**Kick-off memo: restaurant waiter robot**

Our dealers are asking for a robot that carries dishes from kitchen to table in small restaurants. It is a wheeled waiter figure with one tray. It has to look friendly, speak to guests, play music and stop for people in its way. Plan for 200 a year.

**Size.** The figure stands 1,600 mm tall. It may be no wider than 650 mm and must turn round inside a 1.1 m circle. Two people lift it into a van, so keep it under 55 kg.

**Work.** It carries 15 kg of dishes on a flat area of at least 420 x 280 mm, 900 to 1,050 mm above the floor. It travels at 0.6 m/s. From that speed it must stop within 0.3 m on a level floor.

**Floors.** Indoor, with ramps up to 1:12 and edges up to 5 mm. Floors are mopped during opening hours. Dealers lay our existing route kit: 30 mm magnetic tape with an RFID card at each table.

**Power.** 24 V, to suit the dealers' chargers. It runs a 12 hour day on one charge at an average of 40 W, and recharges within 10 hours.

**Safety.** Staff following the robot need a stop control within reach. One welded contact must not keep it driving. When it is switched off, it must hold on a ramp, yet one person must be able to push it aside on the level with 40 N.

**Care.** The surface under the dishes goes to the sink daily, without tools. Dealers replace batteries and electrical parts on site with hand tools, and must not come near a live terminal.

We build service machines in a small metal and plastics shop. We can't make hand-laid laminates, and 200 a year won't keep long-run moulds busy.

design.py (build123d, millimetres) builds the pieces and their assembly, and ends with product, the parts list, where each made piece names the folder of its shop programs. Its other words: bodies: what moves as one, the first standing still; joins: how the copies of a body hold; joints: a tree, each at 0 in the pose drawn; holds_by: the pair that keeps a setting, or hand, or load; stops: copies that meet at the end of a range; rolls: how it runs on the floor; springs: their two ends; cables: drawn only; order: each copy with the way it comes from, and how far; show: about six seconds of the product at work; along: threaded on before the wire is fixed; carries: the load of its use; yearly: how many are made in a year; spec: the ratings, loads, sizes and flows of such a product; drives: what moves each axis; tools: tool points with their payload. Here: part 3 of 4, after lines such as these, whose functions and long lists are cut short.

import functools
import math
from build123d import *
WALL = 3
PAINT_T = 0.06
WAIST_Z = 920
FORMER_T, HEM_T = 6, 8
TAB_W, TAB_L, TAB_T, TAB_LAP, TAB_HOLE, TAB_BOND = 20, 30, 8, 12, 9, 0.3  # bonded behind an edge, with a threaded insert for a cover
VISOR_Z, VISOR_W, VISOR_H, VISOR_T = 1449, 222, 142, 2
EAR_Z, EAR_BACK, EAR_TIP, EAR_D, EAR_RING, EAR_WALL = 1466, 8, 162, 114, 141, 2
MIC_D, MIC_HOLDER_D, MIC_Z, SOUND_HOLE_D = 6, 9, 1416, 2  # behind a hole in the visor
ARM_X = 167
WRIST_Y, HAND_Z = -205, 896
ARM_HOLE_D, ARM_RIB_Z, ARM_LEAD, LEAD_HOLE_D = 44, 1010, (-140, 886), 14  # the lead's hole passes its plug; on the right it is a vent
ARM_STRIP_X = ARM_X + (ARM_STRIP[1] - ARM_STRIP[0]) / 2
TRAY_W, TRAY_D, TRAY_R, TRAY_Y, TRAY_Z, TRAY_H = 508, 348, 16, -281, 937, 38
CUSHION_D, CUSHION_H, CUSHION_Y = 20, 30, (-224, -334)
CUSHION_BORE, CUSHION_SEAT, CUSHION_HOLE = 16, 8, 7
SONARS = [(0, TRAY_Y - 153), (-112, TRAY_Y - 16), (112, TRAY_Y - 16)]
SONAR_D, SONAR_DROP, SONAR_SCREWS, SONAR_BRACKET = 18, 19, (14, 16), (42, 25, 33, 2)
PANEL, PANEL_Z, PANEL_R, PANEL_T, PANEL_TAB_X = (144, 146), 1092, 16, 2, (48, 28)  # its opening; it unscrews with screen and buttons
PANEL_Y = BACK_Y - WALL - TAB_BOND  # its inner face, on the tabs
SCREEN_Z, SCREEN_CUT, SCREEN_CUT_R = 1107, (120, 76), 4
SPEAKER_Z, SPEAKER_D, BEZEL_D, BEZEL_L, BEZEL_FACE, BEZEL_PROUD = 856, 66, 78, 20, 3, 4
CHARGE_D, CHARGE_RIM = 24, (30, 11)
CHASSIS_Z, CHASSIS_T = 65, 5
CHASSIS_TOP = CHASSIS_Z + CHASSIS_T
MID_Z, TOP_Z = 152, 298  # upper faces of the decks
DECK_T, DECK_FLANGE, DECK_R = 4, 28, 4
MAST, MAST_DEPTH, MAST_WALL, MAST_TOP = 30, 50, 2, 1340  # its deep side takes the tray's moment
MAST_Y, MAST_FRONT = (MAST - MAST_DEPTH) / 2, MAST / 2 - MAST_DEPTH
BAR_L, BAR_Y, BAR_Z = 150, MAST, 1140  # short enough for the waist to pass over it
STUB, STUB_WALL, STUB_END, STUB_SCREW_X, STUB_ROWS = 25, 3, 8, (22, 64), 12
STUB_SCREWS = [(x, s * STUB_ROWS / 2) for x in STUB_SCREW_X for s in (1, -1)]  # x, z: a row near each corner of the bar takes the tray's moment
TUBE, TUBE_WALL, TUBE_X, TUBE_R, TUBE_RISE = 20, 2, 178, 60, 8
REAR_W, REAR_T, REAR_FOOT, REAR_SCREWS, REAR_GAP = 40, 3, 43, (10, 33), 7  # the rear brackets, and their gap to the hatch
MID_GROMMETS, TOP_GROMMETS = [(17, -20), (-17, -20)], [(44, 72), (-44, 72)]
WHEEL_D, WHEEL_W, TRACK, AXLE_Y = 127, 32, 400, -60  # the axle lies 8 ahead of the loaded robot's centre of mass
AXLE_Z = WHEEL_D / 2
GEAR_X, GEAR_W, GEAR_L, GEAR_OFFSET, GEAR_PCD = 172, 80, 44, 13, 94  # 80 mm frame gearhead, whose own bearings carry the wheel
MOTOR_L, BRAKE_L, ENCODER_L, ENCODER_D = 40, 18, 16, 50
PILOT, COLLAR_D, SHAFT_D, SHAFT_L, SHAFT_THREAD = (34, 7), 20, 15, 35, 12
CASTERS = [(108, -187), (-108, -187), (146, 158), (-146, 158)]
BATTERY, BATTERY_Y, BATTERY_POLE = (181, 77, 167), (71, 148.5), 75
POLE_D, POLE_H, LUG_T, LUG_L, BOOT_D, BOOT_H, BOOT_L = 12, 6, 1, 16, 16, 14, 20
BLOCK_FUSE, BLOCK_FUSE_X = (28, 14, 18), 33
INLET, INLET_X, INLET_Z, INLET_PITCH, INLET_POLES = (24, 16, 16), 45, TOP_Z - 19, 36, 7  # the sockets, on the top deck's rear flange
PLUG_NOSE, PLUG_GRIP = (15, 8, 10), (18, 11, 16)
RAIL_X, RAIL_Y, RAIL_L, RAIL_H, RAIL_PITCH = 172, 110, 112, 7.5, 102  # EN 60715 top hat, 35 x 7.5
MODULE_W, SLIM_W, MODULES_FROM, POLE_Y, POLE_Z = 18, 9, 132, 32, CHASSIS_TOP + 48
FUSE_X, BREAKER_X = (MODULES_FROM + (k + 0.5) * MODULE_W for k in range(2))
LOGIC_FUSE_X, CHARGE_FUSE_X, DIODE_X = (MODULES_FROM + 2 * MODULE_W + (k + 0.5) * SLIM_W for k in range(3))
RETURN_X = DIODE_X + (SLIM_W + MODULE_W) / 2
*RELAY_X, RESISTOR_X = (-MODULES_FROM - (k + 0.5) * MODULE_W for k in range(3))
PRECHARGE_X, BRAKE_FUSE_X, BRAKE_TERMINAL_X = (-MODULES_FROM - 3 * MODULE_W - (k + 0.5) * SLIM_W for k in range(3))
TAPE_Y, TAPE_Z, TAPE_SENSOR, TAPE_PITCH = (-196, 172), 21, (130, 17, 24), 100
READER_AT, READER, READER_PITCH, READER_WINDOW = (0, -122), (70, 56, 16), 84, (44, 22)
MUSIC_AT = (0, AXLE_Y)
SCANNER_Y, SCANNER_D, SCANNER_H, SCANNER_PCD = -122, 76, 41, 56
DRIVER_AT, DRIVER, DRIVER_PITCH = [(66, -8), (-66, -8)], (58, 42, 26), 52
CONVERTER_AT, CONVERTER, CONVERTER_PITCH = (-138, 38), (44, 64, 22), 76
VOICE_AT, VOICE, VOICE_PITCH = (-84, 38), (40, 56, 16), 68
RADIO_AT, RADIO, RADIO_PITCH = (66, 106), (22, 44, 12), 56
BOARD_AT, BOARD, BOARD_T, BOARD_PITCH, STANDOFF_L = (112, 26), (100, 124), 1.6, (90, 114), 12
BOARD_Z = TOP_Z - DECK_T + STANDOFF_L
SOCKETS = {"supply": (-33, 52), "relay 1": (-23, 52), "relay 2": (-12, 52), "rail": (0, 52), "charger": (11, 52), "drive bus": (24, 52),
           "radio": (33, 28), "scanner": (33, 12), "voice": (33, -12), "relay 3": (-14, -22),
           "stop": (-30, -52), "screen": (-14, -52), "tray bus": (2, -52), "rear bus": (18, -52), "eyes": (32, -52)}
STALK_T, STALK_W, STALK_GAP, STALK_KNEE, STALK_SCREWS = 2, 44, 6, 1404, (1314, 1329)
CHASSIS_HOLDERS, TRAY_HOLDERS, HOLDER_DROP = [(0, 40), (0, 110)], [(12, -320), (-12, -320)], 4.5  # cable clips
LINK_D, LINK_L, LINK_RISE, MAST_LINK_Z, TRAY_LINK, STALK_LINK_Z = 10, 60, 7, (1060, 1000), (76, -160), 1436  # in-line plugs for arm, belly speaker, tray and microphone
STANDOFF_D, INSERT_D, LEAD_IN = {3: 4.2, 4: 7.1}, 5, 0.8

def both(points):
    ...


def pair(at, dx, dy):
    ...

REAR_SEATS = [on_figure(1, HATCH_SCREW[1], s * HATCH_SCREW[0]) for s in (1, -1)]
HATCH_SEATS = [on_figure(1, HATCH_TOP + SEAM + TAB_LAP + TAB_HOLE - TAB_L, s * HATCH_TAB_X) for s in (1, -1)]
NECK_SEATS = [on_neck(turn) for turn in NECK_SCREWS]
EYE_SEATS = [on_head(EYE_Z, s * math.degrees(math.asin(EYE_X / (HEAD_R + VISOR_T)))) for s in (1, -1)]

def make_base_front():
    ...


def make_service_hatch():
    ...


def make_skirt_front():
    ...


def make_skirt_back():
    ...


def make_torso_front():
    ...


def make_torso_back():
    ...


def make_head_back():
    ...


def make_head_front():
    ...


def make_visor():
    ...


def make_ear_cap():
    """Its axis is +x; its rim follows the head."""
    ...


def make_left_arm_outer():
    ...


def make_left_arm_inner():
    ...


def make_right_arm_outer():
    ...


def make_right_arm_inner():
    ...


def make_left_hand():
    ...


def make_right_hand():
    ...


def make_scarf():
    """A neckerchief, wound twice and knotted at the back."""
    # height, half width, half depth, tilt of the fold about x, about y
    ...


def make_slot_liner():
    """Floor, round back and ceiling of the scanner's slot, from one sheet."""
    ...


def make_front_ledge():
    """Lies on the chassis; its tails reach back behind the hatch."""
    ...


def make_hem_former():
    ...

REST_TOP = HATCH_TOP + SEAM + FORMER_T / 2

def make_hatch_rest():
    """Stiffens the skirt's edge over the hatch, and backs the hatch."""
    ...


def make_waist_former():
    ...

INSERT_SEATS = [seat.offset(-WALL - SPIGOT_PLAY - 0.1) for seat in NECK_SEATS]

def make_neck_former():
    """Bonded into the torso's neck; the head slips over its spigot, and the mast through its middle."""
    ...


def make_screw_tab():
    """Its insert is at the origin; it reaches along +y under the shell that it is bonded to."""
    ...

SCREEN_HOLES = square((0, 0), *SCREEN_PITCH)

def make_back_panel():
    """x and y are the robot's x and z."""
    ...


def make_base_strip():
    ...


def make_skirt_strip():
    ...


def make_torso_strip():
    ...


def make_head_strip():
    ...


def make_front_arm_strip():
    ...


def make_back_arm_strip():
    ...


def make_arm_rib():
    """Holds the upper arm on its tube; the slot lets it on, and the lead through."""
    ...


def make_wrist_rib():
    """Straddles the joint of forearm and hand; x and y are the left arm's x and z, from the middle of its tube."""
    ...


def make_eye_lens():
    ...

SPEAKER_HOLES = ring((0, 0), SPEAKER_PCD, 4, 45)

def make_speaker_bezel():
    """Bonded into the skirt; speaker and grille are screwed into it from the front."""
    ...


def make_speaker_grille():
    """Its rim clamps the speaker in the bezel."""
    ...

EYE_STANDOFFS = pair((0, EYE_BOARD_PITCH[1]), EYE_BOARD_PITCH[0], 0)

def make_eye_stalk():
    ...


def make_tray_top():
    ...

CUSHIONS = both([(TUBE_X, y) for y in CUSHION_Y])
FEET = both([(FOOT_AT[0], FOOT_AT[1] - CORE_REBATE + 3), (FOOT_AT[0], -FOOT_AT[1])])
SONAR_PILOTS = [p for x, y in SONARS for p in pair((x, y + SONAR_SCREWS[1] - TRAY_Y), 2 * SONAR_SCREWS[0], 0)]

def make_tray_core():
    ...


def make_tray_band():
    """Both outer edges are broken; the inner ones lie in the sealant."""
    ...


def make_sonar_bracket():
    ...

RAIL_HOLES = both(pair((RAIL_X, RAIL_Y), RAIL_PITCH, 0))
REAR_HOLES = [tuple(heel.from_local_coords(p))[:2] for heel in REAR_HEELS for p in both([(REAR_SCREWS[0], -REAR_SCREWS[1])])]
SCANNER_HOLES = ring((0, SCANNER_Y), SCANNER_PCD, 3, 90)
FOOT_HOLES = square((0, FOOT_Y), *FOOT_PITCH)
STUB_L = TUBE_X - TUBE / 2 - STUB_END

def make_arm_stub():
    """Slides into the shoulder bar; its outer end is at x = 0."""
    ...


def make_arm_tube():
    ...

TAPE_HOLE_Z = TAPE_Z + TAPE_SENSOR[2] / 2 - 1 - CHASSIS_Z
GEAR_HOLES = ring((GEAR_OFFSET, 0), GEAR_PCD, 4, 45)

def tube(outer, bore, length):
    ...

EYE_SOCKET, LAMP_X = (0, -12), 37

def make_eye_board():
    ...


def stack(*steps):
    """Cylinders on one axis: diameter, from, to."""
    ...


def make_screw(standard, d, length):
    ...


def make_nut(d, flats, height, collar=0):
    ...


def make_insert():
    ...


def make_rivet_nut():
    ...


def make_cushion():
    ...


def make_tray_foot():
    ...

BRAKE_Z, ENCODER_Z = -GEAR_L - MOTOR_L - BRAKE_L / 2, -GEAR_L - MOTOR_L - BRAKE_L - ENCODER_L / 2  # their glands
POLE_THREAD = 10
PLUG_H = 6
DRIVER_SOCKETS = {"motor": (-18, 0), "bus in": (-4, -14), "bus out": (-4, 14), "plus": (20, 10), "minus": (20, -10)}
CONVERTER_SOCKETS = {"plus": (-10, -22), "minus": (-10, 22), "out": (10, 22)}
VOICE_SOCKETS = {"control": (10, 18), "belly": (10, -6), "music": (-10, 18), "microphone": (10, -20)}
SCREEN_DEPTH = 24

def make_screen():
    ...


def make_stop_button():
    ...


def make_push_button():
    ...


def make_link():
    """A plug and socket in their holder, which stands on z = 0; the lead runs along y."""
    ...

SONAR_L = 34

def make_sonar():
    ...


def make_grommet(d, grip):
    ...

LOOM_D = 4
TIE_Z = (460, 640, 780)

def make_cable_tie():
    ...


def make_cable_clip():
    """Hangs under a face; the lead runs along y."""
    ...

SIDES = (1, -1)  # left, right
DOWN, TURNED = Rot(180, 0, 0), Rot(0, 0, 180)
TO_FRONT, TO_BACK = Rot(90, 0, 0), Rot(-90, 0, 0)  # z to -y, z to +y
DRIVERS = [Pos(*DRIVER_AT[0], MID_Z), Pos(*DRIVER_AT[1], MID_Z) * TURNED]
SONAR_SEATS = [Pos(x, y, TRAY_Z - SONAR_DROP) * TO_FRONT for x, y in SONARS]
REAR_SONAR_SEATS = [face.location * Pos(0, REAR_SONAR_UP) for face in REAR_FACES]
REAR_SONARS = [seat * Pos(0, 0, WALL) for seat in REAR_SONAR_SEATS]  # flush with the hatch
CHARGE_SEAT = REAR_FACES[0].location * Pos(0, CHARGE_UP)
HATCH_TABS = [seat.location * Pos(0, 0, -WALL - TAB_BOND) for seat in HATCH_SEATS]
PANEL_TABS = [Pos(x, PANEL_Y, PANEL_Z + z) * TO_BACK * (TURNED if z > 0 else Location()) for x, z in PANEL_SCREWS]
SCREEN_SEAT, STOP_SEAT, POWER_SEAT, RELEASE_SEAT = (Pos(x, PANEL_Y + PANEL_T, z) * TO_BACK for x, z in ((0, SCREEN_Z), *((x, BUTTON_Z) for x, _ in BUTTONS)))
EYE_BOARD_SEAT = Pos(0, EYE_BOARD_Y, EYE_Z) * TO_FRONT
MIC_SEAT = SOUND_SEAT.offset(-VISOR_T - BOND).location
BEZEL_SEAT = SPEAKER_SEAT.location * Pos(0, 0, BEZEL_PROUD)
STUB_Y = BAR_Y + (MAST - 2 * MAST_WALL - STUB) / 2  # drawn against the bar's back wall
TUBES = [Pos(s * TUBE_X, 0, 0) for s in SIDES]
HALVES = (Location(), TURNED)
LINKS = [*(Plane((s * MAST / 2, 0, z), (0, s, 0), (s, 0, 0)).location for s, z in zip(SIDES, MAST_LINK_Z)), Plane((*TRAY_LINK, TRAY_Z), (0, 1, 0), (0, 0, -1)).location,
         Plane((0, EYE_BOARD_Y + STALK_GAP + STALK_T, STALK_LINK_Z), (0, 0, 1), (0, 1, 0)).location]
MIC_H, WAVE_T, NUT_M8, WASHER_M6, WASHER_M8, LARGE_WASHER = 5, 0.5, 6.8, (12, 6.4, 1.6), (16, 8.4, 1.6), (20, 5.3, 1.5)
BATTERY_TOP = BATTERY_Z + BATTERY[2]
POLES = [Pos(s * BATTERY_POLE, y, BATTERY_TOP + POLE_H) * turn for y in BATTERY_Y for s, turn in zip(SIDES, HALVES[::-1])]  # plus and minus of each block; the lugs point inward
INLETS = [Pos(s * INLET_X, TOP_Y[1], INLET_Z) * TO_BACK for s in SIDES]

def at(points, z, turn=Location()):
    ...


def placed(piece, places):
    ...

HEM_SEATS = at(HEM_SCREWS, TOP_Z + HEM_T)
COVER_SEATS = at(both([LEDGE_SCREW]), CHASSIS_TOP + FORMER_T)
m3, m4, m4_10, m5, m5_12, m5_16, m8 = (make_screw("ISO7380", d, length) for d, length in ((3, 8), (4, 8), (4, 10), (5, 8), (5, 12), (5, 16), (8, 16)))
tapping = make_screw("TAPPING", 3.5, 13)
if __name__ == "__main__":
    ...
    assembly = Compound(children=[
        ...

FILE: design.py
        *placed(make_nut(8, 13, NUT_M8, 2.4), at(FOOT_HOLES, TOP_Z - DECK_T - WASHER_M8[2], DOWN)),  # Mast nut
        *placed(make_cable_tie(), [Pos(0, 0, z) for z in TIE_Z]),  # Cable tie
        Pos(0, 0, TOP_Z) * make_hem_former(),  # Hem former-1
        Pos(0, 0, WAIST_Z - FORMER_T / 2) * make_waist_former(),  # Waist former-1
        Pos() * make_neck_former(),  # Neck former-1
        *placed(tube(10, 5.3, WAVE_T), HEM_SEATS + COVER_SEATS + at(REAR_HOLES, CHASSIS_TOP + REAR_T)),  # Wave washer
        *placed(m5_16, [seat * Pos(0, 0, WAVE_T) for seat in HEM_SEATS]),  # Hem screw
        Pos() * make_base_front(),  # Base front-1
        Pos() * make_slot_liner(),  # Slot liner-1
        Pos(0, 0, CHASSIS_TOP) * make_front_ledge(),  # Front ledge-1
        *placed(make_base_strip(), HALVES),  # Base strip
        *placed(m5_12, [seat * Pos(0, 0, WAVE_T) for seat in COVER_SEATS]),  # Cover screw
        Pos() * make_service_hatch(),  # Service hatch-1
        *placed(m4_10, [seat.offset(PAINT_T).location for seat in REAR_SEATS + HATCH_SEATS]),  # Hatch screw
        Pos() * make_skirt_front(),  # Skirt front-1
        Pos() * make_skirt_back(),  # Skirt back-1
        *placed(make_skirt_strip(), HALVES),  # Skirt strip
        Pos(0, 0, REST_TOP - FORMER_T) * make_hatch_rest(),  # Hatch rest-1
        BEZEL_SEAT * make_speaker_bezel(),  # Speaker bezel-1
        BEZEL_SEAT * make_speaker_grille(),  # Speaker grille-1
        *placed(make_screw("ISO7380", 4, 16), [BEZEL_SEAT * p for p in at(SPEAKER_HOLES, 0)]),  # Grille screw
        Pos() * make_torso_front(),  # Torso front-1
        Pos() * make_torso_back(),  # Torso back-1
        *placed(make_torso_strip(), HALVES),  # Torso strip
        *placed(make_screw_tab(), [tab * Pos(0, 0, -TAB_T) for tab in HATCH_TABS + PANEL_TABS]),  # Screw tab
        *placed(make_insert(), HATCH_TABS + PANEL_TABS + [seat.location for seat in INSERT_SEATS] + [BEZEL_SEAT * p for p in at(SPEAKER_HOLES, -3 * BEZEL_FACE)]),  # Insert
        Pos(0, PANEL_Y + PANEL_T, PANEL_Z) * TO_FRONT * make_back_panel(),  # Back panel-1
        *placed(m4_10, [tab * Pos(0, 0, PANEL_T) for tab in PANEL_TABS]),  # Panel screw
        SCREEN_SEAT * make_screen(),  # Touch screen-1
        *placed(m4, [SCREEN_SEAT * p for p in at(SCREEN_HOLES, 3)]),  # Screen screw
        STOP_SEAT * make_stop_button(),  # Stop button-1
        STOP_SEAT * Pos(0, 0, -PANEL_T) * DOWN * make_nut(22, 27, 5),  # Stop button nut-1
        POWER_SEAT * make_push_button(),  # Power button-1
        POWER_SEAT * Pos(0, 0, -PANEL_T) * DOWN * make_nut(19, 22, 3),  # Power button nut-1
        RELEASE_SEAT * make_push_button(),  # Release button-1
        RELEASE_SEAT * Pos(0, 0, -PANEL_T) * DOWN * make_nut(19, 22, 3),  # Release button nut-1
        *placed(make_link(), LINKS),  # In-line plug
        *placed(make_arm_tube(), TUBES),  # Arm tube
        *placed(make_arm_stub(), [Pos(0, STUB_Y, BAR_Z) * turn * Pos(STUB_END + STUB_L, 0, 0) for turn in (Location(), Rot(0, 180, 0))]),  # Arm stub
        *placed(make_screw("ISO4762", 6, 10), [Pos(x, BAR_Y + MAST / 2, BAR_Z + z) * TO_BACK for x, z in both(STUB_SCREWS)]),  # Shoulder screw, thread lock
        *placed(make_wrist_rib(), [t * Pos(0, WRIST_Y, HAND_Z) * turn * TO_FRONT * Pos(0, 0, -FORMER_T / 2) for t, turn in zip(TUBES, HALVES)]),  # Wrist rib
        *placed(make_arm_rib(), [t * Pos(0, BAR_Y, ARM_RIB_Z + FORMER_T / 2) * turn * Pos(0, 0, -FORMER_T / 2) for t, turn in zip(TUBES, (Location(), Rot(0, 180, 0)))]),  # Arm rib
        *placed(make_rivet_nut(), at(CUSHIONS, HAND_Z + TUBE / 2)),  # Rivet nut
        Pos() * make_left_arm_outer(),  # Left arm outer-1
        Pos() * make_left_arm_inner(),  # Left arm inner-1
        Pos() * make_right_arm_outer(),  # Right arm outer-1
        Pos() * make_right_arm_inner(),  # Right arm inner-1
        *placed(make_front_arm_strip(), at(both([(ARM_STRIP_X, 0)]), 0)),  # Front arm strip
        *placed(make_back_arm_strip(), at(both([(ARM_STRIP_X, 0)]), 0)),  # Back arm strip
        Pos(ARM_X - 20, *ARM_LEAD) * Rot(0, -90, 0) * make_grommet(LEAD_HOLE_D, WALL + 1),  # Arm grommet-1
        Pos() * make_left_hand(),  # Left hand-1
        Pos() * make_right_hand(),  # Right hand-1
        *placed(make_cushion(), at(CUSHIONS, TRAY_Z - CUSHION_H)),  # Tray cushion
        Pos(0, TRAY_Y, TRAY_Z) * make_tray_core(),  # Tray core-1
        *placed(tube(*WASHER_M6), at(CUSHIONS, TRAY_Z + CUSHION_SEAT)),  # Tray washer
        *placed(make_screw("ISO4762", 6, 16), at(CUSHIONS, TRAY_Z + CUSHION_SEAT + WASHER_M6[2])),  # Tray screw
        Pos(0, TRAY_Y, TRAY_Z) * make_tray_top(),  # Tray top-1
        Pos(0, TRAY_Y, TRAY_Z) * make_tray_band(),  # Tray band-1
        *placed(make_tray_foot(), at([(x, TRAY_Y + y) for x, y in FEET], TRAY_Z)),  # Tray foot
        *placed(tapping, at([(x, TRAY_Y + y) for x, y in FEET], TRAY_Z - 3, DOWN)),  # Foot screw
        *placed(make_sonar_bracket(), at(SONARS, TRAY_Z)),  # Sonar bracket
        *placed(tapping, at([(x, TRAY_Y + y) for x, y in SONAR_PILOTS], TRAY_Z - SONAR_BRACKET[3], DOWN)),  # Sonar screw
        *placed(make_sonar(), SONAR_SEATS + REAR_SONARS),  # Ultrasonic sensor
        *placed(make_nut(SONAR_D, 24, 4), SONAR_SEATS + REAR_SONAR_SEATS + [p * Pos(0, 0, -t - 4) for seats, t in ((SONAR_SEATS, SONAR_BRACKET[3]), (REAR_SONAR_SEATS, REAR_T)) for p in seats]),  # Sonar nut
        *placed(make_cable_clip(), at(CHASSIS_HOLDERS, CHASSIS_Z) + at(TRAY_HOLDERS, TRAY_Z)),  # Cable clip
        Pos() * make_eye_stalk(),  # Eye stalk-1
        *placed(m4, [Pos(0, MAST_FRONT - STALK_T, z) * TO_FRONT for z in STALK_SCREWS]),  # Stalk screw
        *placed(tube(STANDOFF_D[3], 3, STALK_GAP + STALK_T), [EYE_BOARD_SEAT * p for p in at(EYE_STANDOFFS, -STALK_GAP - STALK_T)]),  # Eye standoff
        EYE_BOARD_SEAT * make_eye_board(),  # Eye board-1
        Pos() * make_head_front(),  # Head front-1
        Pos() * make_head_back(),  # Head back-1
        *placed(make_head_strip(), HALVES),  # Head strip
        *placed(m4_10, [seat.offset(PAINT_T).location for seat in NECK_SEATS]),  # Neck screw
        Pos() * make_visor(),  # Visor-1
        *placed(make_eye_lens(), [seat.location * Pos(0, 0, VISOR_T + 0.5) for seat in EYE_SEATS]),  # Eye lens
        MIC_SEAT * Pos(0, 0, -MIC_H) * tube(MIC_HOLDER_D, MIC_D - 0.3, MIC_H),  # Microphone holder-1
        MIC_SEAT * stack((MIC_D, -MIC_H, 0)),  # Microphone-1
        *placed(make_ear_cap(), [Rot(0, 0, EAR_BACK), Rot(0, 0, 180 - EAR_BACK)]),  # Ear cap
        Pos() * make_scarf(),  # Scarf-1
    ])


# ======== Product

STEEL, ALU, ALU_BAR, FREE_CUTTING = "mild steel S235", "aluminium 5052-H32", "aluminium 6061-T6", "free-cutting steel 11SMnPb30"
WHITE, BLUE, BLACK, FRAME = "#f1f0f6 paint", "#0c6fd0 paint", "black plastic", "dark grey paint"
X, Y, Z = (1, 0, 0), (0, 1, 0), (0, 0, 1)
MINUS_X, MINUS_Y, MINUS_Z = (-1, 0, 0), (0, -1, 0), (0, 0, -1)
GEARMOTOR = "brushless motor 24 V 60 W 3000 rpm with encoder, spring brake 0.06 N m and 30:1 gearhead for 450 N radial, 80 mm frame"
CASTER, WHEEL = "swivel castor 50 mm, polyurethane wheel, ball race, 40 kg", "drive wheel 127 x 32, rubber tyre on a keyed aluminium hub"
CONNECTOR = "keyed, shrouded power plug and flange socket, 2 poles, 30 A"


def made(material, finish, *names, **more):
    return {name: {"folder": name.lower().replace(" ", "_"), "material": material, "finish": finish, **more} for name in names}


def standard(size, *names):
    return {name: {"bought": size} for name in names}


def unit(what, material, finish, grams, **more):
    return {"bought": what, "material": material, "finish": finish, "grams": grams, **more}


def thread(male, d, pitch, start, end):
    return {"male": male, "d": d, "pitch": pitch, "from": start, "to": end}


def panel_nut(d, pitch, height, grams):
    return unit(f"panel nut M{d} x {pitch}", "brass", "nickel", grams, threads=[thread(False, d, pitch, (0, 0, 0), (0, 0, height))])


def copies(name, *numbers):
    return [f"{name}-{k}" for k in numbers]


def span(name, first, last):
    return copies(name, *range(first, last + 1))

def put(what, way=None, travel=60, **more):
    step = {"put": what if isinstance(what, list) else [what if what[0] == "@" or what[-1].isdigit() else f"{what}-1"], **more}
    return {**step, "from": way, "travel": travel} if way else step


def group(name, *steps):
    return {"group": name, "steps": list(steps)}


def joined(how, first, *others):
    return [[first, other, how] for other in others]


def drive_steps(k, side, name):
    out, inward, n = (side, 0, 0), (-side, 0, 0), f"-{k}"
    return [
        group(f"{name} drive", put(f"{name} swing arm"), put(f"Pivot bush-{2 * k - 1}", inward, 20), put(f"Pivot bush-{2 * k}", out, 20),
              put(["Gearmotor" + n, "Gearmotor shaft" + n], inward), put(span("Gearmotor screw, thread lock", 4 * k - 3, 4 * k), out, 30), put("Shaft key" + n, Z, 20),
              put(["Wheel hub" + n, "Tyre" + n], out), put("Large washer" + n, out, 20), put("Wheel screw, thread lock" + n, out, 30),
              put("Spring post" + n, Z), put("Post screw, thread lock" + n, MINUS_Z, 30), put("Rubber washer" + n, Z), put("Wheel spring" + n, Z, 70)),
        put(f"@{name} drive", MINUS_Z, 120), put("Pivot pin" + n, out, 90), put("Pin clip" + n, MINUS_Z, 30),
        *(put(f"{piece}-{k + 2}", Z, 30) for piece in ("Rubber washer", "Large washer", "Post screw, thread lock")),
    ]


def rear_steps(k, face):
    out, inward = tuple(face.z_dir), tuple(-face.z_dir)
    socket = [put("Charge socket", out, 40), put("Charge socket nut", inward, 40)]
    return [
        group(f"rear bracket {k}", put(f"Rear bracket-{k}"), put(f"Hatch standoff-{k}", inward, 20)),
        put(f"@rear bracket {k}", Z, 100), put(span("Wave washer", 2 * k + 5, 2 * k + 6), Z, 190), put(span("Rear bracket screw", 2 * k - 1, 2 * k), Z, 190),
        put(f"Ultrasonic sensor-{k + 3}", out, 45), put(f"Sonar nut-{k + 3}", out, 20), put(f"Sonar nut-{k + 8}", inward, 40), *socket * (k == 1),
    ]


def battery_steps(k, travel):
    posts = (put(span(piece, 2 * k - 1, 2 * k), Z, 20) for piece in ("Ring lug", "Terminal screw", "Terminal boot"))
    return [group(f"battery {k}", put(f"Battery-{k}"), put(f"Battery fuse-{k}", Z, 20), *posts), put(f"@battery {k}", Y, travel)]


def tab_steps(k, seat):
    out = seat.z_axis.direction
    return [group(f"tab {k}", put(f"Screw tab-{k}"), put(f"Insert-{k}", tuple(out), 20)), put(f"@tab {k}", tuple(-out), 30)]


def arm_steps(k, side, name):
    out, inward = (side, 0, 0), (-side, 0, 0)
    return [
        group(f"{name} arm", put(f"Arm tube-{k}"), put(f"Arm stub-{k}", inward, 30), put(f"Arm rib-{k}", out), put(f"Wrist rib-{k}", MINUS_Y, 160), put(copies("Rivet nut", k, k + 2), Z, 30),
              put(f"{name} hand", MINUS_Y, 170), put(f"{name} arm inner", inward, 190), put([f"Front arm strip-{k}", f"Back arm strip-{k}"], out), put(f"{name} arm outer", out, 60),
              *[put("Arm grommet", inward, 20)] * (side > 0)),
        put(f"@{name} arm", out, 150),
    ]


def lead(d, colour, *points):
    """A cable through points of the base; a point that starts with a body's name lies on that body."""
    bodies = [p[0] if isinstance(p, tuple) and isinstance(p[0], str) else "base" for p in points]
    line = [Vector(p[1:] if isinstance(p, tuple) and isinstance(p[0], str) else p) for p in points]
    legs = [(b - a).normalized() for a, b in zip(line, line[1:])]
    ways = [legs[0], *((a + b).normalized() for a, b in zip(legs, legs[1:])), legs[-1]]
    return {"d": d, "finish": f"{colour} rubber", "through": [[body, [round(v, 1) for v in p], [round(v, 2) for v in way]] for body, p, way in zip(bodies, line, ways)]}


def plug(point, rise=8):
    """A socket that faces up, and the straight end of the lead in it."""
    return [Vector(point), Vector(point) + (0, 0, rise)]


def board_plug(name):
    return plug((BOARD_AT[0] + SOCKETS[name][0], BOARD_AT[1] + SOCKETS[name][1], BOARD_Z + BOARD_T), 16)


def module_plug(place, size, socket):
    return plug((place * Pos(*socket, size[2] + PLUG_H)).position)


def driver_plug(k, name):
    return module_plug(DRIVERS[k], DRIVER, DRIVER_SOCKETS[name])


def converter_plug(name):
    return module_plug(Pos(*CONVERTER_AT, TOP_Z), CONVERTER, CONVERTER_SOCKETS[name])


def voice_plug(name):
    return module_plug(Pos(*VOICE_AT, TOP_Z), VOICE, VOICE_SOCKETS[name])


def lug(k):
    return [(POLES[k] * Pos(LUG_L + d, 0, 2)).position for d in (0, 6)]


def block_fuse(k, side):
    return [Vector(BLOCK_FUSE_X + side * (BLOCK_FUSE[0] / 2 + d), BATTERY_Y[k], BATTERY_TOP + (POLE_H + 2 if side > 0 else BOOT_H)) for d in (0, 4)]


def battery_plug(k, pole):
    """Plus (1) or minus (-1), behind a block's plug."""
    return [(INLETS[k] * Pos(-pole * INLET_POLES / 2, 0, INLET[2] + PLUG_GRIP[2] + d)).position for d in (0, 4)]


def inlet(k, pole):
    """The same on top of its socket."""
    return plug((INLETS[k] * Pos(-pole * INLET_POLES / 2, -INLET[1] / 2, 6)).position)


def rail_pole(x, side, shift=0):
    return plug((x, RAIL_Y + side * POLE_Y + shift, POLE_Z))


def through(grommet, z, dx, dy):
    """Down through a deck's grommet."""
    return [Vector(grommet[0] + dx, grommet[1] + dy, z + dz) for dz in (8, -10)]


def up_mast(column, row, top):
    """A place in the loom behind the mast."""
    return [Vector(column * (LOOM_D + 2), MAST / 2 + (row + 0.5) * (LOOM_D + 0.5), z) for z in (TIE_Z[0] - 30, TIE_Z[0] - 10, top - 20, top)]


def clipped(holder, z):
    """Through a cable clip under the face at z, toward the front."""
    return [Vector(holder[0], holder[1] + dy, z - HOLDER_DROP) for dy in (8, -8)]


def behind(seat, depth, rise=8):
    return [(seat * Pos(0, 0, -depth - d)).position for d in (rise, 0)]


def link_end(k, way):
    """One end of an in-line plug, and the straight lead that leaves it."""
    return [(LINKS[k] * Pos(0, way * (LINK_L / 2 + d), LINK_RISE)).position for d in (0, 8)]


def gland(side, z):
    body = f"{'left' if side > 0 else 'right'} swing arm"
    return [(body, side * (GEAR_X + z), AXLE_Y, AXLE_Z + GEAR_OFFSET + ENCODER_D / 2 + rise) for rise in (6, 12)]


def bridge(d, start, end, side, shift=0):
    """A short lead between two devices on a rail."""
    top = ((start + end) / 2, RAIL_Y + side * POLE_Y + shift, POLE_Z + 14 + abs(end - start) / 4)
    return lead(d, "red", *rail_pole(start, side, shift), top, *rail_pole(end, side, shift)[::-1])


SONAR_Z = TRAY_Z - SONAR_DROP
TAPE_PLUG_Z, READER_LEAD_Z = CHASSIS_Z + TAPE_HOLE_Z, CHASSIS_Z - READER[2] / 2

# Supply rails
#   24 V, 25 A   two 12 V 26 Ah blocks, each with its own fuse and plug; the link between their sockets puts them in series
#   24 V, 15 A   through fuse and breaker
#   24 V, 12 A   through the first poles of both motor relays, in series, to both drivers (3.5 A rated and 6 A peak each); each driver feeds its motor and reads its encoder
#   24 V, 2 A    from the blocks through the brake fuse and the second poles of both motor relays, in series, to both brakes (0.2 A each)
#   24 V, 3 A    through the logic fuse and the power button to the converter
#   24 V, 5 A    from the charge socket through the diode and the charge fuse, so that the socket's pins are dead; its third pin locks the drive out
#   12 V, 3 A    converter: main board, relay coils, RS-485 sensors, screen and voice module; off under 22.5 V
#   5 V, 1 A     regulator on the main board: controller, radio and eyes; the scanner has its own of 2 A
# One closed contact of the stop button feeds the first motor relay's coil, the other those of the second and of the precharge relay, which puts the resistor
# across the second. Either contact alone cuts drivers and brakes, and the motors can't feed the brakes. The board reads both contacts, the drivers' rail and
# the brakes' rail; before each start, which comes only from the screen, it closes the relays in turn, so that a welded contact or a stuck button shows.
# While the release button is held, it bridges the brakes' two poles, with the stop pressed, the power off or the main fuse blown: about 27 N then push the robot.
# Drive bus: drivers, card reader and tape sensors. Tray bus and rear bus: ultrasonic sensors. The voice module feeds both speakers and reads the microphone.
# The leads to back panel and microphone hang in loops, so that panel and head can be drawn off and unplugged.
# A lead of several cores (buses, motors, brakes, speakers, relay coils, stop button) is drawn as one, and ends at one of its terminals
CABLES = [
    *(lead(3.5, "red", *lug(2 * k), block_fuse(k, 1)[0]) for k in (0, 1)),
    lead(3.5, "red", *block_fuse(0, -1), (2, 86, 256), (22, 124, 262), (36, 150, 263), (38, 168, 255), (40, 184, 259), (41, 182, 274), *battery_plug(0, 1)[::-1]),
    lead(3.5, "black", *lug(1), (-30, 80, 254), (20, 100, 255), (52, 122, 258), (57, 150, 259), (55, 168, 253), (52, 184, 258), (49, 182, 274), *battery_plug(0, -1)[::-1]),
    lead(3.5, "red", *block_fuse(1, -1), (-12, 144, 256), (-48, 150, 260), (-60, 168, 255), (-55, 184, 262), (-50, 180, 276), *battery_plug(1, 1)[::-1]),
    lead(3.5, "black", *lug(3), (-36, 156, 249), (-32, 175, 252), (-37, 186, 265), (-41, 179, 277), *battery_plug(1, -1)[::-1]),
    lead(3.5, "red", *inlet(0, 1), (26, 136, 310), (-26, 136, 310), *inlet(1, -1)[::-1]),
    lead(3.5, "red", *inlet(1, 1), (-30, 136, 318), (80, 137, 320), (112, 138, 296), (132, 140, 230), (FUSE_X, 142, 180), *rail_pole(FUSE_X, 1)[::-1]),
    lead(3.5, "black", *inlet(0, -1), (64, 136, 311), (98, 135, 310), (122, 135, 286), (168, 124, 232), (200, 130, 178), *rail_pole(RETURN_X, 1)[::-1]),
    lead(3.5, "red", *inlet(1, 1), (-64, 136, 311), (-98, 135, 310), (-122, 135, 286), (-168, 124, 232), (-196, 132, 178), *rail_pole(BRAKE_FUSE_X, 1)[::-1]),
    lead(2, "green", *rail_pole(RETURN_X, 1, 6), (215, 138, 133), (223, 122, 105), *plug((*RAIL_HOLES[0], CHASSIS_TOP + 3.5))[::-1]),  # bonds the frame
    bridge(3, FUSE_X, BREAKER_X, -1),
    lead(3, "red", *rail_pole(BREAKER_X, 1, -6), (160, 126, 200), (136, 60, 230), (90, 20, 234), (0, 16, 230), (-90, 20, 230), (-134, 56, 200), (RELAY_X[0], 72, 152), *rail_pole(RELAY_X[0], -1, -4)[::-1]),
    bridge(3, *RELAY_X, 1, -4),
    bridge(2, RELAY_X[1], RESISTOR_X, 1, -4),
    lead(2, "red", *rail_pole(RESISTOR_X, -1), (-180, 90, 144), (-188, 130, 146), *rail_pole(PRECHARGE_X, 1, -4)[::-1]),
    bridge(2, PRECHARGE_X, RELAY_X[1], -1, -4),
    # the brakes
    bridge(2, BRAKE_FUSE_X, RELAY_X[0] + 5, -1),
    bridge(2, RELAY_X[0] + 5, RELAY_X[1] + 5, 1, 3),
    bridge(2, RELAY_X[1] + 5, BRAKE_TERMINAL_X, -1, 3),
    lead(2, "black", *rail_pole(BRAKE_TERMINAL_X, 1, -4), (-200, 120, 190), (-130, 84, 264), (0, 84, 270), (130, 80, 262), (196, 84, 196), *rail_pole(RETURN_X, -1, 6)[::-1]),
    lead(3, "black", *gland(1, BRAKE_Z), (78, -44, 131), (72, -12, 126), (44, 12, 112), (-60, 16, 108), (-128, 30, 110), (-172, 46, 138), (-202, 62, 146), *rail_pole(BRAKE_TERMINAL_X, -1, -3)[::-1]),
    lead(3, "black", *gland(-1, BRAKE_Z), (-80, -44, 131), (-84, -12, 126), (-96, 16, 114), (-130, 26, 114), (-174, 40, 136), (-203, 58, 142), *rail_pole(BRAKE_TERMINAL_X, -1, -6)[::-1]),
    *(lead(2, "red", *rail_pole(x, -1, 6), (x + 10, 76, 200), (-124, 66 + 4 * k, 270), (-66, 70 + 4 * k, 274), *through(TOP_GROMMETS[1], TOP_Z, -5 + 3 * k, 4 + 2 * k)[::-1], (-30 + 3 * k, 56, 392), *up_mast(1.75 + 0.4 * k, 1, 940),
           (40 + 4 * k, 26, 968), (78 + 4 * k, 20, 1008), (86 + 4 * k, 18, 1044), (66 + 4 * k, 28, 1050), *behind(RELEASE_SEAT * Pos(8 * k - 4, 0, 0), 32)) for k, x in enumerate((BRAKE_FUSE_X, BRAKE_TERMINAL_X))),
    # the drivers, the charger and the logic
    lead(3, "red", *rail_pole(RELAY_X[1], -1, -6), (-158, 60, 180), (-135, 22, 212), (-97, -10, 211), *driver_plug(1, "plus")[::-1]),
    lead(3, "red", *rail_pole(RELAY_X[1], -1, -3), (-160, 66, 190), (-120, 30, 238), (0, 6, 240), (72, 2, 220), *driver_plug(0, "plus")[::-1]),
    lead(3, "black", *rail_pole(RETURN_X, -1, -4), (196, 52, 180), (140, 4, 214), (99, -10, 210), *driver_plug(0, "minus")[::-1]),
    lead(3, "black", *rail_pole(RETURN_X, -1, 2), (198, 66, 190), (126, 34, 245), (0, 12, 238), (-73, 5, 220), *driver_plug(1, "minus")[::-1]),
    lead(2, "red", *behind(CHARGE_SEAT * Pos(0, 4, 0), 24)[::-1], (126, 136, 220), (166, 136, 196), (188, 141, 156), *rail_pole(DIODE_X, 1)[::-1]),
    lead(2, "black", *behind(CHARGE_SEAT * Pos(0, -4, 0), 24)[::-1], (126, 132, 210), (172, 130, 190), (200, 136, 156), *rail_pole(RETURN_X, 1, -3)[::-1]),
    bridge(2, DIODE_X, CHARGE_FUSE_X, -1),
    bridge(2, CHARGE_FUSE_X, BREAKER_X, 1),
    bridge(2, BREAKER_X, LOGIC_FUSE_X, 1),
    lead(2, "grey", *board_plug("charger"), (102, 88, 346), (48, 80, 336), *through(TOP_GROMMETS[0], TOP_Z, 0, 6), (52, 96, 268), (94, 122, 256), (104, 138, 228), *behind(CHARGE_SEAT * Pos(6, 0, 0), 24)),
    lead(2, "red", *rail_pole(LOGIC_FUSE_X, -1), (168, 74, 205), (116, 60, 270), (56, 66, 272), *through(TOP_GROMMETS[0], TOP_Z, 6, -2)[::-1], (30, 50, 360), *up_mast(-1, 1, 940),
         (-36, 24, 968), (-76, 16, 1010), (-84, 14, 1046), (-64, 26, 1050), *behind(POWER_SEAT, 32)),
    lead(2, "red", *behind(POWER_SEAT * Pos(-5, 0, 0), 32)[::-1], (-70, 28, 1054), (-90, 16, 1048), (-82, 18, 1006), (-42, 26, 964), *up_mast(-2, 1, 940)[::-1], (-60, 14, 385), (-130, 14, 362), *converter_plug("plus")[::-1]),
    lead(2, "black", *behind(POWER_SEAT * Pos(5, 0, 0), 32)[::-1], (-58, 22, 1046), (-78, 10, 1042), (-70, 14, 1012), (-30, 28, 972), *up_mast(0, 1, 940)[::-1], (-50, 44, 392), (-128, 58, 366), *converter_plug("minus")[::-1]),  # its lamp's return
    lead(2, "black", *rail_pole(RETURN_X, 1, -6), (190, 122, 205), (124, 86, 268), (0, 92, 272), (-28, 82, 276), *through(TOP_GROMMETS[1], TOP_Z, 2, 6)[::-1], (-52, 82, 352), (-130, 68, 358), *converter_plug("minus")[::-1]),
    lead(4, "grey", *converter_plug("out"), (-106, 70, 364), (0, 92, 368), (64, 84, 350), *board_plug("supply")[::-1]),
    lead(3, "grey", *board_plug("relay 1"), (72, 72, 356), (0, 80, 358), (-26, 74, 336), *through(TOP_GROMMETS[1], TOP_Z, 5, 0), (-48, 56, 270), (-112, 56, 262), (RELAY_X[0], 78, 190), *rail_pole(RELAY_X[0], -1, 4)[::-1]),
    lead(3, "grey", *board_plug("relay 2"), (80, 68, 362), (0, 74, 364), (-28, 68, 340), *through(TOP_GROMMETS[1], TOP_Z, 2, -5), (-50, 50, 272), (-118, 52, 266), (RELAY_X[1], 78, 196), *rail_pole(RELAY_X[1], -1, 6)[::-1]),
    lead(2, "grey", *board_plug("rail"), (88, 64, 366), (0, 68, 370), (-32, 70, 344), *through(TOP_GROMMETS[1], TOP_Z, 0, 0), (-52, 60, 274), (-124, 60, 268), (-164, 76, 196), *rail_pole(RELAY_X[1], -1, 3)[::-1]),
    lead(2, "grey", *board_plug("rail"), (90, 62, 370), (0, 64, 373), (-42, 66, 348), *through(TOP_GROMMETS[1], TOP_Z, -2, -6), (-64, 56, 276), (-130, 56, 270), (-200, 72, 196), *rail_pole(BRAKE_TERMINAL_X, -1)[::-1]),
    lead(3, "grey", *board_plug("relay 3"), (74, 30, 366), (0, 60, 356), (-44, 66, 338), *through(TOP_GROMMETS[1], TOP_Z, -5, -4), (-68, 70, 270), (-126, 88, 258), (-184, 132, 190), *rail_pole(PRECHARGE_X, 1, 4)[::-1]),
    lead(4, "grey", *board_plug("drive bus"), (116, 68, 358), (42, 72, 352), *through(TOP_GROMMETS[0], TOP_Z, -5, 2), (36, 48, 270), (48, 10, 254), (58, -16, 224), *driver_plug(0, "bus in")[::-1]),
    lead(4, "grey", *driver_plug(0, "bus out"), (44, 6, 212), (-44, 6, 212), *driver_plug(1, "bus in")[::-1]),
    lead(3, "grey", *driver_plug(1, "bus out"), (-48, -27, 206), (-22, -28, 190), *through(MID_GROMMETS[1], MID_Z, 4, -5), (-10, -50, 122), (-2, -104, 104), *plug((*READER_AT, CHASSIS_Z + PLUG_H))[::-1]),
    lead(3, "grey", (0, READER_AT[1] - READER[1] / 2, READER_LEAD_Z), (0, -158, READER_LEAD_Z), (0, -182, TAPE_PLUG_Z), (0, TAPE_Y[0] + 6, TAPE_PLUG_Z)),
    lead(3, "grey", (0, READER_AT[1] + READER[1] / 2, READER_LEAD_Z), (0, -86, READER_LEAD_Z), *(p for holder in CHASSIS_HOLDERS for p in clipped(holder, CHASSIS_Z)[::-1]), (0, 156, TAPE_PLUG_Z), (0, TAPE_Y[1] - 6, TAPE_PLUG_Z)),
    *[lead(5, "black", *gland(s, ENCODER_Z), (s * 52, -48, 128), (s * 36, -34, 126), (s * 22, -21, 129), *through(MID_GROMMETS[k], MID_Z, 0, 4)[::-1], (s * 18, -14, 196), (s * 32, -10, 209), *driver_plug(k, "motor")[::-1]) for k, s in enumerate(SIDES)],
    lead(3, "grey", *board_plug("scanner"), (126, 46, 366), (38, 62, 362), *through(TOP_GROMMETS[0], TOP_Z, -3, -4), (22, 44, 274), (8, 4, 262), (0, -28, 222), (0, -46, 178), (0, -72, 164), (0, SCANNER_Y + SCANNER_D / 2, 164)),
    lead(3, "grey", *board_plug("radio"), (130, 84, 354), (94, 102, 344), *plug((RADIO_AT[0] + 14, RADIO_AT[1], TOP_Z + RADIO[2] + PLUG_H))[::-1]),
    lead(4, "grey", *board_plug("voice"), (122, 28, 374), (0, 56, 378), (-58, 56, 352), *voice_plug("control")[::-1]),
    lead(3, "white", *voice_plug("music"), (-84, 66, 344), (-58, 70, 338), *through(TOP_GROMMETS[1], TOP_Z, -5, 0), (-44, 50, 272), (-32, 12, 262), (8, -22, 220), *through(MID_GROMMETS[0], MID_Z, -2, -5), (8, -42, 122), *plug((*MUSIC_AT, CHASSIS_TOP + 26))[::-1]),
    lead(3, "white", *voice_plug("belly"), (-52, 28, 362), *up_mast(-1, 0, 910), (-20, 16, 936), *link_end(1, -1)[::-1]),
    lead(3, "white", *link_end(1, 1), (-32, -14, 1054), (-40, -30, 1030), (-40, -34, 920), (-34, -38, 872), (-14, -43, 854), *behind(BEZEL_SEAT, 2 * BEZEL_FACE + 26)),
    lead(2, "black", *voice_plug("microphone"), (-52, 18, 366), *up_mast(-2, 0, 1080), (-19, 14, 1098), (-20, 8, 1120), (-20, 8, 1200), (-16, 20, 1240), (-7, 29, 1272), (-7, 29, 1310), (-14, 18, 1356), (-46, -44, 1414), (-50, -68, 1433), *link_end(3, -1)[::-1]),
    lead(2, "black", *link_end(3, 1), (60, -56, 1448), (74, 0, 1470), (70, 30, 1420), (60, -20, 1380), (40, -84, 1398), (10, -108, 1416), *behind(MIC_SEAT, MIC_H)),
    lead(4, "grey", *board_plug("stop"), (60, 4, 364), (24, 22, 400), *up_mast(1, 0, 950), (26, 24, 978), (62, 18, 1020), (76, 16, 1062), (56, 22, 1080), (32, 28, 1058), (10, 31, 1045), *behind(STOP_SEAT, 38)),
    lead(4, "grey", *board_plug("screen"), (72, 10, 372), (22, 27, 402), *up_mast(0, 0, 1050), (-24, 26, 1076), (-70, 20, 1082), (-80, 28, 1104), (-50, 40, 1110), (-12, 43, SCREEN_Z), *behind(SCREEN_SEAT, SCREEN_DEPTH)),
    lead(3, "grey", *board_plug("eyes"), (112, 4, 380), *up_mast(2, 0, 1090), (19, 14, 1104), (20, 9, 1122), (20, 8, 1200), (16, 20, 1240), (7, 29, 1272), (7, 29, 1310), (22, 14, 1350), (30, -70, 1396), (22, -106, 1418),
         (6, -112, 1432), *behind(EYE_BOARD_SEAT * Pos(*EYE_SOCKET, BOARD_T) * DOWN, 0, 10)),
    lead(3, "grey", *board_plug("rear bus"), (112, 0, 362), (46, 58, 356), *through(TOP_GROMMETS[0], TOP_Z, 2, -6), (54, 80, 276), (92, 94, 266), (97, 122, 226), (106, 136, 182), *behind(REAR_SONARS[0], SONAR_L)),
    lead(3, "grey", *behind(REAR_SONARS[0] * Pos(-2, 0, 0), SONAR_L)[::-1], *((s * x, y, z) for s in SIDES for x, y, z in [(112, 135, 184), (106, 127, 240), (76, 116, 268), (30, 114, 272)][::s]), *behind(REAR_SONARS[1], SONAR_L)),
    lead(4, "black", *board_plug("tray bus"), (88, 10, 376), *up_mast(1, 1, 980), (20, 18, 1000), *link_end(0, -1)[::-1]),
    lead(4, "black", *link_end(0, 1), (42, 2, 1112), (90, -16, 1090), (112, 10, 1108), (134, BAR_Y, BAR_Z - 17.5), (146, BAR_Y, BAR_Z - 18), (159, 30, 1100), (158, 30, 1000), (158, 24, 920), (158, -16, 880),
         (158, -100, 882), (159, -126, 885), (150, ARM_LEAD[0] + 1, ARM_LEAD[1]), (138, ARM_LEAD[0] - 2, ARM_LEAD[1] + 2), (128, -154, 918), *link_end(2, 1)[::-1]),
    lead(4, "black", *link_end(2, -1), (26, -180, 928), (50, -206, 924), (100, -224, 920), *behind(SONAR_SEATS[2], SONAR_L, 20)),
    *[lead(3, "black", *behind(seat * Pos(s * 1.5, 0, 0), SONAR_L)[::-1], (s * 92, -238, SONAR_Z + 8), (s * 46, -254, SONAR_Z + 12), *clipped(holder, TRAY_Z),
           *behind(SONAR_SEATS[0] * Pos(s * 1.5, 0, 0), SONAR_L, 20)) for s, seat, holder in zip(SIDES, SONAR_SEATS[:0:-1], TRAY_HOLDERS)],
]

NAMED_SIDES = list(zip((1, 2), SIDES, ("Left", "Right")))
CASTER_NUMBERS = range(1, len(CASTERS) + 1)
SUPPLY_MODULES = ("Fuse holder", "Circuit breaker", "Logic fuse", "Charge fuse", "Charge diode", "Return terminal")
STOP_MODULES = ("Motor relay-1", "Motor relay-2", "Precharge resistor-1", "Precharge relay-1", "Brake fuse-1", "Brake terminal-1")

product = {
    "name": "Restaurant waiter robot",
    "yearly": 200,
    "pieces": {
        **made("ABS", WHITE, "Base front", "Service hatch", "Skirt back", "Torso front", "Torso back", "Head front", "Head back",
               "Left arm outer", "Left arm inner", "Right arm outer", "Right arm inner", "Slot liner"),
        **made("ABS", BLUE, "Skirt front"),
        **made("PVC", WHITE, "Left hand", "Right hand"),
        **made("resin", WHITE, "Ear cap"),
        **made("ABS", "white plastic", "Front ledge", "Hatch rest", "Hem former", "Waist former", "Neck former", "Arm rib", "Wrist rib", "Screw tab", "Battery pad"),
        **made("ABS", "white plastic", "Base strip", "Skirt strip", "Torso strip", "Head strip", "Front arm strip", "Back arm strip", flexible=True),
        **made(ALU, WHITE, "Back panel"),
        **made("acrylic", "#0a0a0c plastic", "Visor"),
        **made("acrylic", "#dff1ff plastic", "Eye lens"),
        **made("ABS", BLACK, "Speaker bezel", "Speaker grille"),
        **made("ABS", "#2e2a2d plastic", "Tray top"),
        **made("plywood", "black paint", "Tray core"),
        **made("stainless steel 304", "stainless steel", "Tray band"),
        **made(STEEL, FRAME, "Chassis", "Ballast bar", "Battery box", "Battery strap", "Mast", "Mast foot", "Mast heel", "Shoulder bar", "Arm tube", "Arm stub"),
        **made(STEEL, "zinc steel", "Left swing arm", "Right swing arm", "Pivot fork"),
        **made(ALU, "aluminium", "Middle deck", "Top deck", "Skid", "Tape bracket", "Sonar bracket", "Rear bracket", "Eye stalk"),
        **made(ALU_BAR, "aluminium", "Lower pillar", "Upper pillar"),
        **made(FREE_CUTTING, "zinc steel", "Spring post"),
        **made("stainless steel 303", "stainless steel", "Pivot pin"),
        **made("spring steel", "blackened steel", "Wheel spring"),
        **made("foam", "black rubber", "Strap pad"),
        **made("FR4", "green", "Main board", "Eye board"),
        **standard("ISO7380 M3x8", "Scanner screw", "Board screw"),
        **standard("ISO7380 M4x8", "Tape sensor screw", "Reader screw", "Module screw", "Socket screw", "Stalk screw", "Speaker screw", "Screen screw"),
        **standard("ISO7380 M4x16", "Grille screw"),
        **standard("ISO7380 M4x10", "Hatch screw", "Panel screw", "Neck screw"),
        **standard("ISO7380 M5x8", "Caster screw, thread lock", "Skid screw, thread lock", "Terminal screw", "Tape bracket screw", "Fork screw, thread lock", "Box screw", "Rail screw", "Rear bracket screw"),
        **standard("ISO7380 M5x12", "Strap screw", "Cover screw", "Post screw, thread lock", "Ballast screw, thread lock"),
        **standard("ISO7380 M5x16", "Hem screw"),
        **standard("DIN137 M5", "Wave washer"),
        **standard("ISO7380 M8x16", "Pillar screw, thread lock"),
        **standard("ISO4762 M5x12", "Gearmotor screw, thread lock", "Wheel screw, thread lock"),
        **standard("ISO4762 M6x16", "Tray screw"),
        **standard("ISO4762 M6x10", "Shoulder screw, thread lock"),
        **standard("ISO4762 M8x25", "Mast bolt"),
        **standard("TAPPING 3.5x13", "Foot screw", "Sonar screw"),
        **standard("ISO7040 M8", "Mast nut"),
        **standard("ISO7089 M8", "Mast washer"),
        **standard("ISO7089 M6", "Tray washer"),
        **standard("CLINCH M4", "Clinch nut M4"),
        **standard("CLINCH M5", "Clinch nut M5"),
        **standard(f"INSERT M4x{TAB_T}", "Insert"),
        **standard(f"STANDOFF M3x{STANDOFF_L}", "Board standoff"),
        **standard(f"STANDOFF M3x{STALK_GAP + STALK_T}", "Eye standoff"),
        **standard(f"STANDOFF M4x{REAR_T + REAR_GAP}", "Hatch standoff"),
        **standard("DIN6799 8", "Pin clip"),
        "Gearmotor": unit(GEARMOTOR, "aluminium", "grey paint", 1800, threads=[thread(False, 5, 0.8, (x, y, 0), (x, y, -12)) for x, y in GEAR_HOLES]),
        "Gearmotor shaft": unit(GEARMOTOR, "steel", "steel", 120, threads=[thread(False, 5, 0.8, (0, 0, SHAFT_L), (0, 0, SHAFT_L - SHAFT_THREAD))]),
        "Shaft key": unit("parallel key DIN 6885 A 5 x 5 x 20", "steel", "steel", 4),
        "Wheel hub": unit(WHEEL, "aluminium", "aluminium", 220),
        "Tyre": unit(WHEEL, "rubber", "black rubber", 160),
        "Large washer": unit("large washer 5.3 x 20 x 1.5", "steel", "zinc steel", 3),
        "Pivot bush": unit("flanged plain bush 10 x 12 x 6", "sintered bronze", "bronze", 2),
        "Rubber washer": unit("rubber washer 9.5 x 20 x 5", "rubber", "black rubber", 2),
        "Caster plate": unit(CASTER, "steel", "zinc steel", 95),
        "Caster fork": unit(CASTER, "steel", "zinc steel", 50),
        "Caster wheel": unit(CASTER, "polyurethane", "grey plastic", 40),
        "Battery": unit("sealed deep-cycle lead-acid battery 12 V 26 Ah", "ABS", BLACK, 6600,
                        threads=[thread(False, 5, 0.8, *((s * BATTERY_POLE, 0, BATTERY[2] + POLE_H - down) for down in (0, POLE_THREAD))) for s in SIDES]),
        "Ring lug": unit("crimp ring lug M5 for 2.5 mm2", "copper", "tin", 2),
        "Terminal boot": unit("insulating boot for a 12 mm post", "rubber", "black rubber", 2),
        "Battery fuse": unit("covered in-line fuse holder with blade fuse 25 A", "PA6", BLACK, 12),
        "Battery socket": unit(CONNECTOR, "PA6", "yellow plastic", 8),
        "Battery plug": unit(CONNECTOR, "PA6", "yellow plastic", 6),
        "Rail": unit("top-hat rail EN 60715 35 x 7.5", "steel", "zinc steel", 36),
        "Fuse holder": unit("rail fuse holder with fuse 10 x 38, 15 A", "PA6", "light grey plastic", 60),
        "Circuit breaker": unit("rail circuit breaker 60 V DC 16 A", "PA6", "white plastic", 100),
        "Logic fuse": unit("rail fuse terminal with blade fuse 3 A", "PA6", "light grey plastic", 20),
        "Charge fuse": unit("rail fuse terminal with blade fuse 5 A", "PA6", "light grey plastic", 20),
        "Charge diode": unit("rail terminal with Schottky diode 45 V 10 A", "PA6", "light grey plastic", 20),
        "Motor relay": unit("rail power relay, 2 poles 30 V DC 16 A, coil 12 V 1 W", "PA6", "light grey plastic", 80),
        "Precharge resistor": unit("rail power resistor 33 ohm 25 W", "PA6", "light grey plastic", 60),
        "Precharge relay": unit("slim rail relay, contact 30 V DC 6 A, coil 12 V 0.2 W", "PA6", "light grey plastic", 30),
        "Brake fuse": unit("rail fuse terminal with blade fuse 2 A", "PA6", "light grey plastic", 20),
        "Brake terminal": unit("rail terminal, 2 poles, with suppressor diode 33 V", "PA6", "light grey plastic", 20),
        "Return terminal": unit("rail distribution terminal, 6 ways, 32 A", "PA6", "blue plastic", 40),
        "Motor driver": unit("brushless motor driver 24 V 8 A with speed loop, RS-485", "aluminium", "black paint", 120),
        "Converter": unit("DC-DC converter 24 V to 12 V 3 A, with low-battery cut-off", "aluminium", "aluminium", 90),
        "Voice module": unit("voice module 12 V with speech recognition and 2 x 5 W amplifier", "ABS", BLACK, 45),
        "Radio module": unit("radio module 433 MHz 5 V with antenna", "ABS", BLACK, 15),
        "Card reader": unit("RFID card reader 12 V, RS-485", "ABS", BLACK, 70),
        "Tape sensor": unit("magnetic tape sensor, 12 channels, 12 V, RS-485", "aluminium", "light grey paint", 90,
                            threads=[thread(False, 4, 0.7, (x, 0, z), (x, -8, z)) for x, z in pair((0, TAPE_HOLE_Z), TAPE_PITCH, 0)]),
        "Laser scanner": unit("2D laser scanner 5 V 0.6 A, 1.5 A at the start, 8 m, 76 x 41", "ABS", BLACK, 190,
                              threads=[thread(False, 3, 0.5, (x, y - SCANNER_Y, 0), (x, y - SCANNER_Y, 7)) for x, y in SCANNER_HOLES]),
        "Ultrasonic sensor": unit("ultrasonic sensor M18, 12 V, 3 m, RS-485", "PBT", BLACK, 25, threads=[thread(True, SONAR_D, 1, (0, 0, 7), (0, 0, -28))]),
        "Sonar nut": panel_nut(SONAR_D, 1, 4, 7),
        "Speaker": unit("speaker 50 mm 4 ohm 5 W, push-on tabs, 66 mm rim with four holes", "steel", "black paint", 90),
        "Microphone holder": unit("self-adhesive rubber holder for a 6 mm microphone", "rubber", "black rubber", 1),
        "Microphone": unit("electret microphone 6 x 5", "aluminium", "black paint", 1),
        "Touch screen": unit("touch screen 4.3 inch, 12 V 2 W, RS-485, with gasket and four screw ears", "ABS", BLACK, 180),
        "Stop button": unit("emergency stop button 22 mm, latching, 40 mm head, 2 NC 24 V 3 A", "PA6", "red plastic", 35, threads=[thread(True, 22, 1, (0, 0, 0), (0, 0, -16))]),
        "Stop button nut": panel_nut(22, 1, 5, 8),
        "Power button": unit("lit latching power switch 19 mm, 24 V 5 A", "stainless steel", "stainless steel", 20, threads=[thread(True, 19, 1, (0, 0, 0), (0, 0, -18))]),
        "Power button nut": panel_nut(19, 1, 3, 3),
        "Release button": unit("momentary push button 19 mm, 1 NO 24 V 5 A", "stainless steel", "stainless steel", 20, threads=[thread(True, 19, 1, (0, 0, 0), (0, 0, -18))]),
        "Release button nut": panel_nut(19, 1, 3, 3),
        "Charge socket": unit("charge socket, 3 pins, keyed, 24 V 5 A", "zinc", "nickel", 25, threads=[thread(True, CHARGE_D, 1, (0, 0, 0), (0, 0, -16))]),
        "Charge socket nut": panel_nut(CHARGE_D, 1, 4, 8),
        "Socket cap": unit("rubber sealing cap for the charge socket", "rubber", "black rubber", 3),
        "In-line plug": unit("keyed in-line plug and socket M8, 4 pins, 3 A, in a self-adhesive holder", "PA6", BLACK, 12),
        "Arm grommet": unit("rubber grommet for a 14 mm hole", "rubber", "black rubber", 1),
        "Grommet": unit("rubber grommet for a 24 mm hole", "rubber", "black rubber", 2),
        "Cable tie": unit("cable tie 4.8 x 250", "PA6", BLACK, 1, flexible=True),
        "Cable clip": unit("self-adhesive cable clip for 3 to 5 mm", "PA6", BLACK, 1),
        "Rivet nut": unit("knurled rivet nut M6", "steel", "zinc steel", 4, threads=[thread(False, 6, 1, (0, 0, 1), (0, 0, -10))]),
        "Tray cushion": unit("rubber mount 20 x 30, M6 stud and socket", "rubber", "black rubber", 20,
                             threads=[thread(True, 6, 1, (0, 0, 0), (0, 0, -10)), thread(False, 6, 1, (0, 0, CUSHION_H), (0, 0, CUSHION_H - 8))]),
        "Tray foot": unit("cabinet foot 26 x 26 x 32", "PP", "dark grey plastic", 10),
        "Scarf": unit("neck scarf 50 x 50 cm", "fabric", "#232a4a fabric", 25),
    },
    "bodies": {
        "base": ["Chassis-1"],
        **{f"{name.lower()} swing arm": [f"{name} swing arm-1", f"Gearmotor-{k}", *span("Pivot bush", 2 * k - 1, 2 * k), *span("Gearmotor screw, thread lock", 4 * k - 3, 4 * k), f"Spring post-{k}",
                                         *copies("Post screw, thread lock", k, k + 2), *copies("Rubber washer", k, k + 2), f"Large washer-{k + 2}"] for k, _, name in NAMED_SIDES},
        **{f"{name.lower()} wheel": [f"{piece}-{k}" for piece in ("Gearmotor shaft", "Shaft key", "Wheel hub", "Tyre", "Large washer", "Wheel screw, thread lock")] for k, _, name in NAMED_SIDES},
        **{f"caster fork {k}": [f"Caster fork-{k}"] for k in CASTER_NUMBERS},
        **{f"caster wheel {k}": [f"Caster wheel-{k}"] for k in CASTER_NUMBERS},
    },
    "joins": [
        # MIG fillet welds
        *joined("weld", "Mast-1", "Mast foot-1", "Mast heel-1", "Shoulder bar-1"),
        *joined("weld", "Mast foot-1", "Mast heel-1"),
        *(join for k, _, name in NAMED_SIDES for join in (
            *joined("weld", f"Arm tube-{k}", f"Arm stub-{k}"),
            *joined("press", f"Arm tube-{k}", *copies("Rivet nut", k, k + 2)),  # upset behind the wall with a setting tool
            *joined("press", f"{name} swing arm-1", *span("Pivot bush", 2 * k - 1, 2 * k)),
            *joined("press", f"Spring post-{k}", *copies("Rubber washer", k, k + 2)),
            *joined("press", f"Rear bracket-{k}", f"Hatch standoff-{k}"),
            *joined("glue", f"Wrist rib-{k}", f"Arm tube-{k}", f"{name} hand-1", f"{name} arm outer-1", f"{name} arm inner-1"),
            *joined("glue", f"Arm rib-{k}", f"Arm tube-{k}", f"{name} arm outer-1"),
            *joined("glue", f"{name} arm inner-1", f"{name} arm outer-1", f"Front arm strip-{k}", f"Back arm strip-{k}"),
            *joined("glue", f"{name} arm outer-1", f"Front arm strip-{k}", f"Back arm strip-{k}"))),
        *joined("press", "Middle deck-1", *span("Clinch nut M4", 1, 4)),
        *joined("press", "Top deck-1", *span("Clinch nut M4", 5, 14), *span("Clinch nut M5", 1, 4), *span("Board standoff", 1, 4)),
        *joined("press", "Eye stalk-1", *span("Eye standoff", 1, 2)),
        *([f"Screw tab-{k}", f"Insert-{k}", "press"] for k in range(1, 7)),
        *joined("press", "Neck former-1", *span("Insert", 7, 9)),
        *joined("press", "Speaker bezel-1", *span("Insert", 10, 13)),
        *joined("press", "Back panel-1", *span("Clinch nut M4", 15, 18)),
        *joined("press", "Microphone holder-1", "Microphone-1"),
        *joined("press", "Charge socket-1", "Socket cap-1"),
        *(join for k in (1, 2) for join in (*joined("press", f"Battery-{k}", *span("Terminal boot", 2 * k - 1, 2 * k)), *joined("glue", f"Battery-{k}", f"Battery fuse-{k}"))),
        *joined("snap", "Rail-1", *(f"{name}-1" for name in SUPPLY_MODULES)),
        *joined("snap", "Rail-2", *STOP_MODULES),
        *joined("tie", "Mast-1", *span("Cable tie", 1, 3)),
        # Gap-filling methacrylate adhesive on the shells; adhesive tape on visor, ear caps, pads, clips and holders; elastic MS polymer under the tray band
        *joined("glue", "Chassis-1", "Battery pad-1", "Battery pad-2", *span("Cable clip", 1, 2)),
        *joined("glue", "Battery strap-1", "Strap pad-1"),
        *joined("glue", "Mast-1", *span("In-line plug", 1, 2)),
        *joined("glue", "Base front-1", "Front ledge-1", "Slot liner-1", *span("Base strip", 1, 2)),
        *joined("glue", "Hem former-1", "Skirt front-1"),
        *joined("glue", "Waist former-1", "Skirt front-1", "Skirt back-1", "Torso front-1", "Torso back-1"),
        *joined("glue", "Neck former-1", "Torso front-1", "Torso back-1"),
        *joined("glue", "Skirt front-1", "Skirt back-1", "Torso front-1", "Speaker bezel-1", *span("Skirt strip", 1, 2)),
        *joined("glue", "Skirt back-1", "Hatch rest-1", *span("Skirt strip", 1, 2), *span("Screw tab", 1, 2)),
        *joined("glue", "Torso front-1", *span("Torso strip", 1, 2)),
        *joined("glue", "Torso back-1", "Torso front-1", "Skirt back-1", *span("Torso strip", 1, 2), *span("Screw tab", 3, 6)),
        *joined("glue", "Head front-1", "Head back-1", "Visor-1", "Ear cap-1", "Ear cap-2", *span("Head strip", 1, 2)),
        *joined("glue", "Head back-1", "Ear cap-1", "Ear cap-2", *span("Head strip", 1, 2)),
        *joined("glue", "Visor-1", "Eye lens-1", "Eye lens-2", "Microphone holder-1"),
        *joined("glue", "Eye stalk-1", "In-line plug-4"),
        *joined("glue", "Tray core-1", *span("Cable clip", 3, 4), "In-line plug-3"),
        *joined("glue", "Tray top-1", "Tray band-1"),
        *joined("rests", "Tray top-1", "Tray core-1"),
    ],
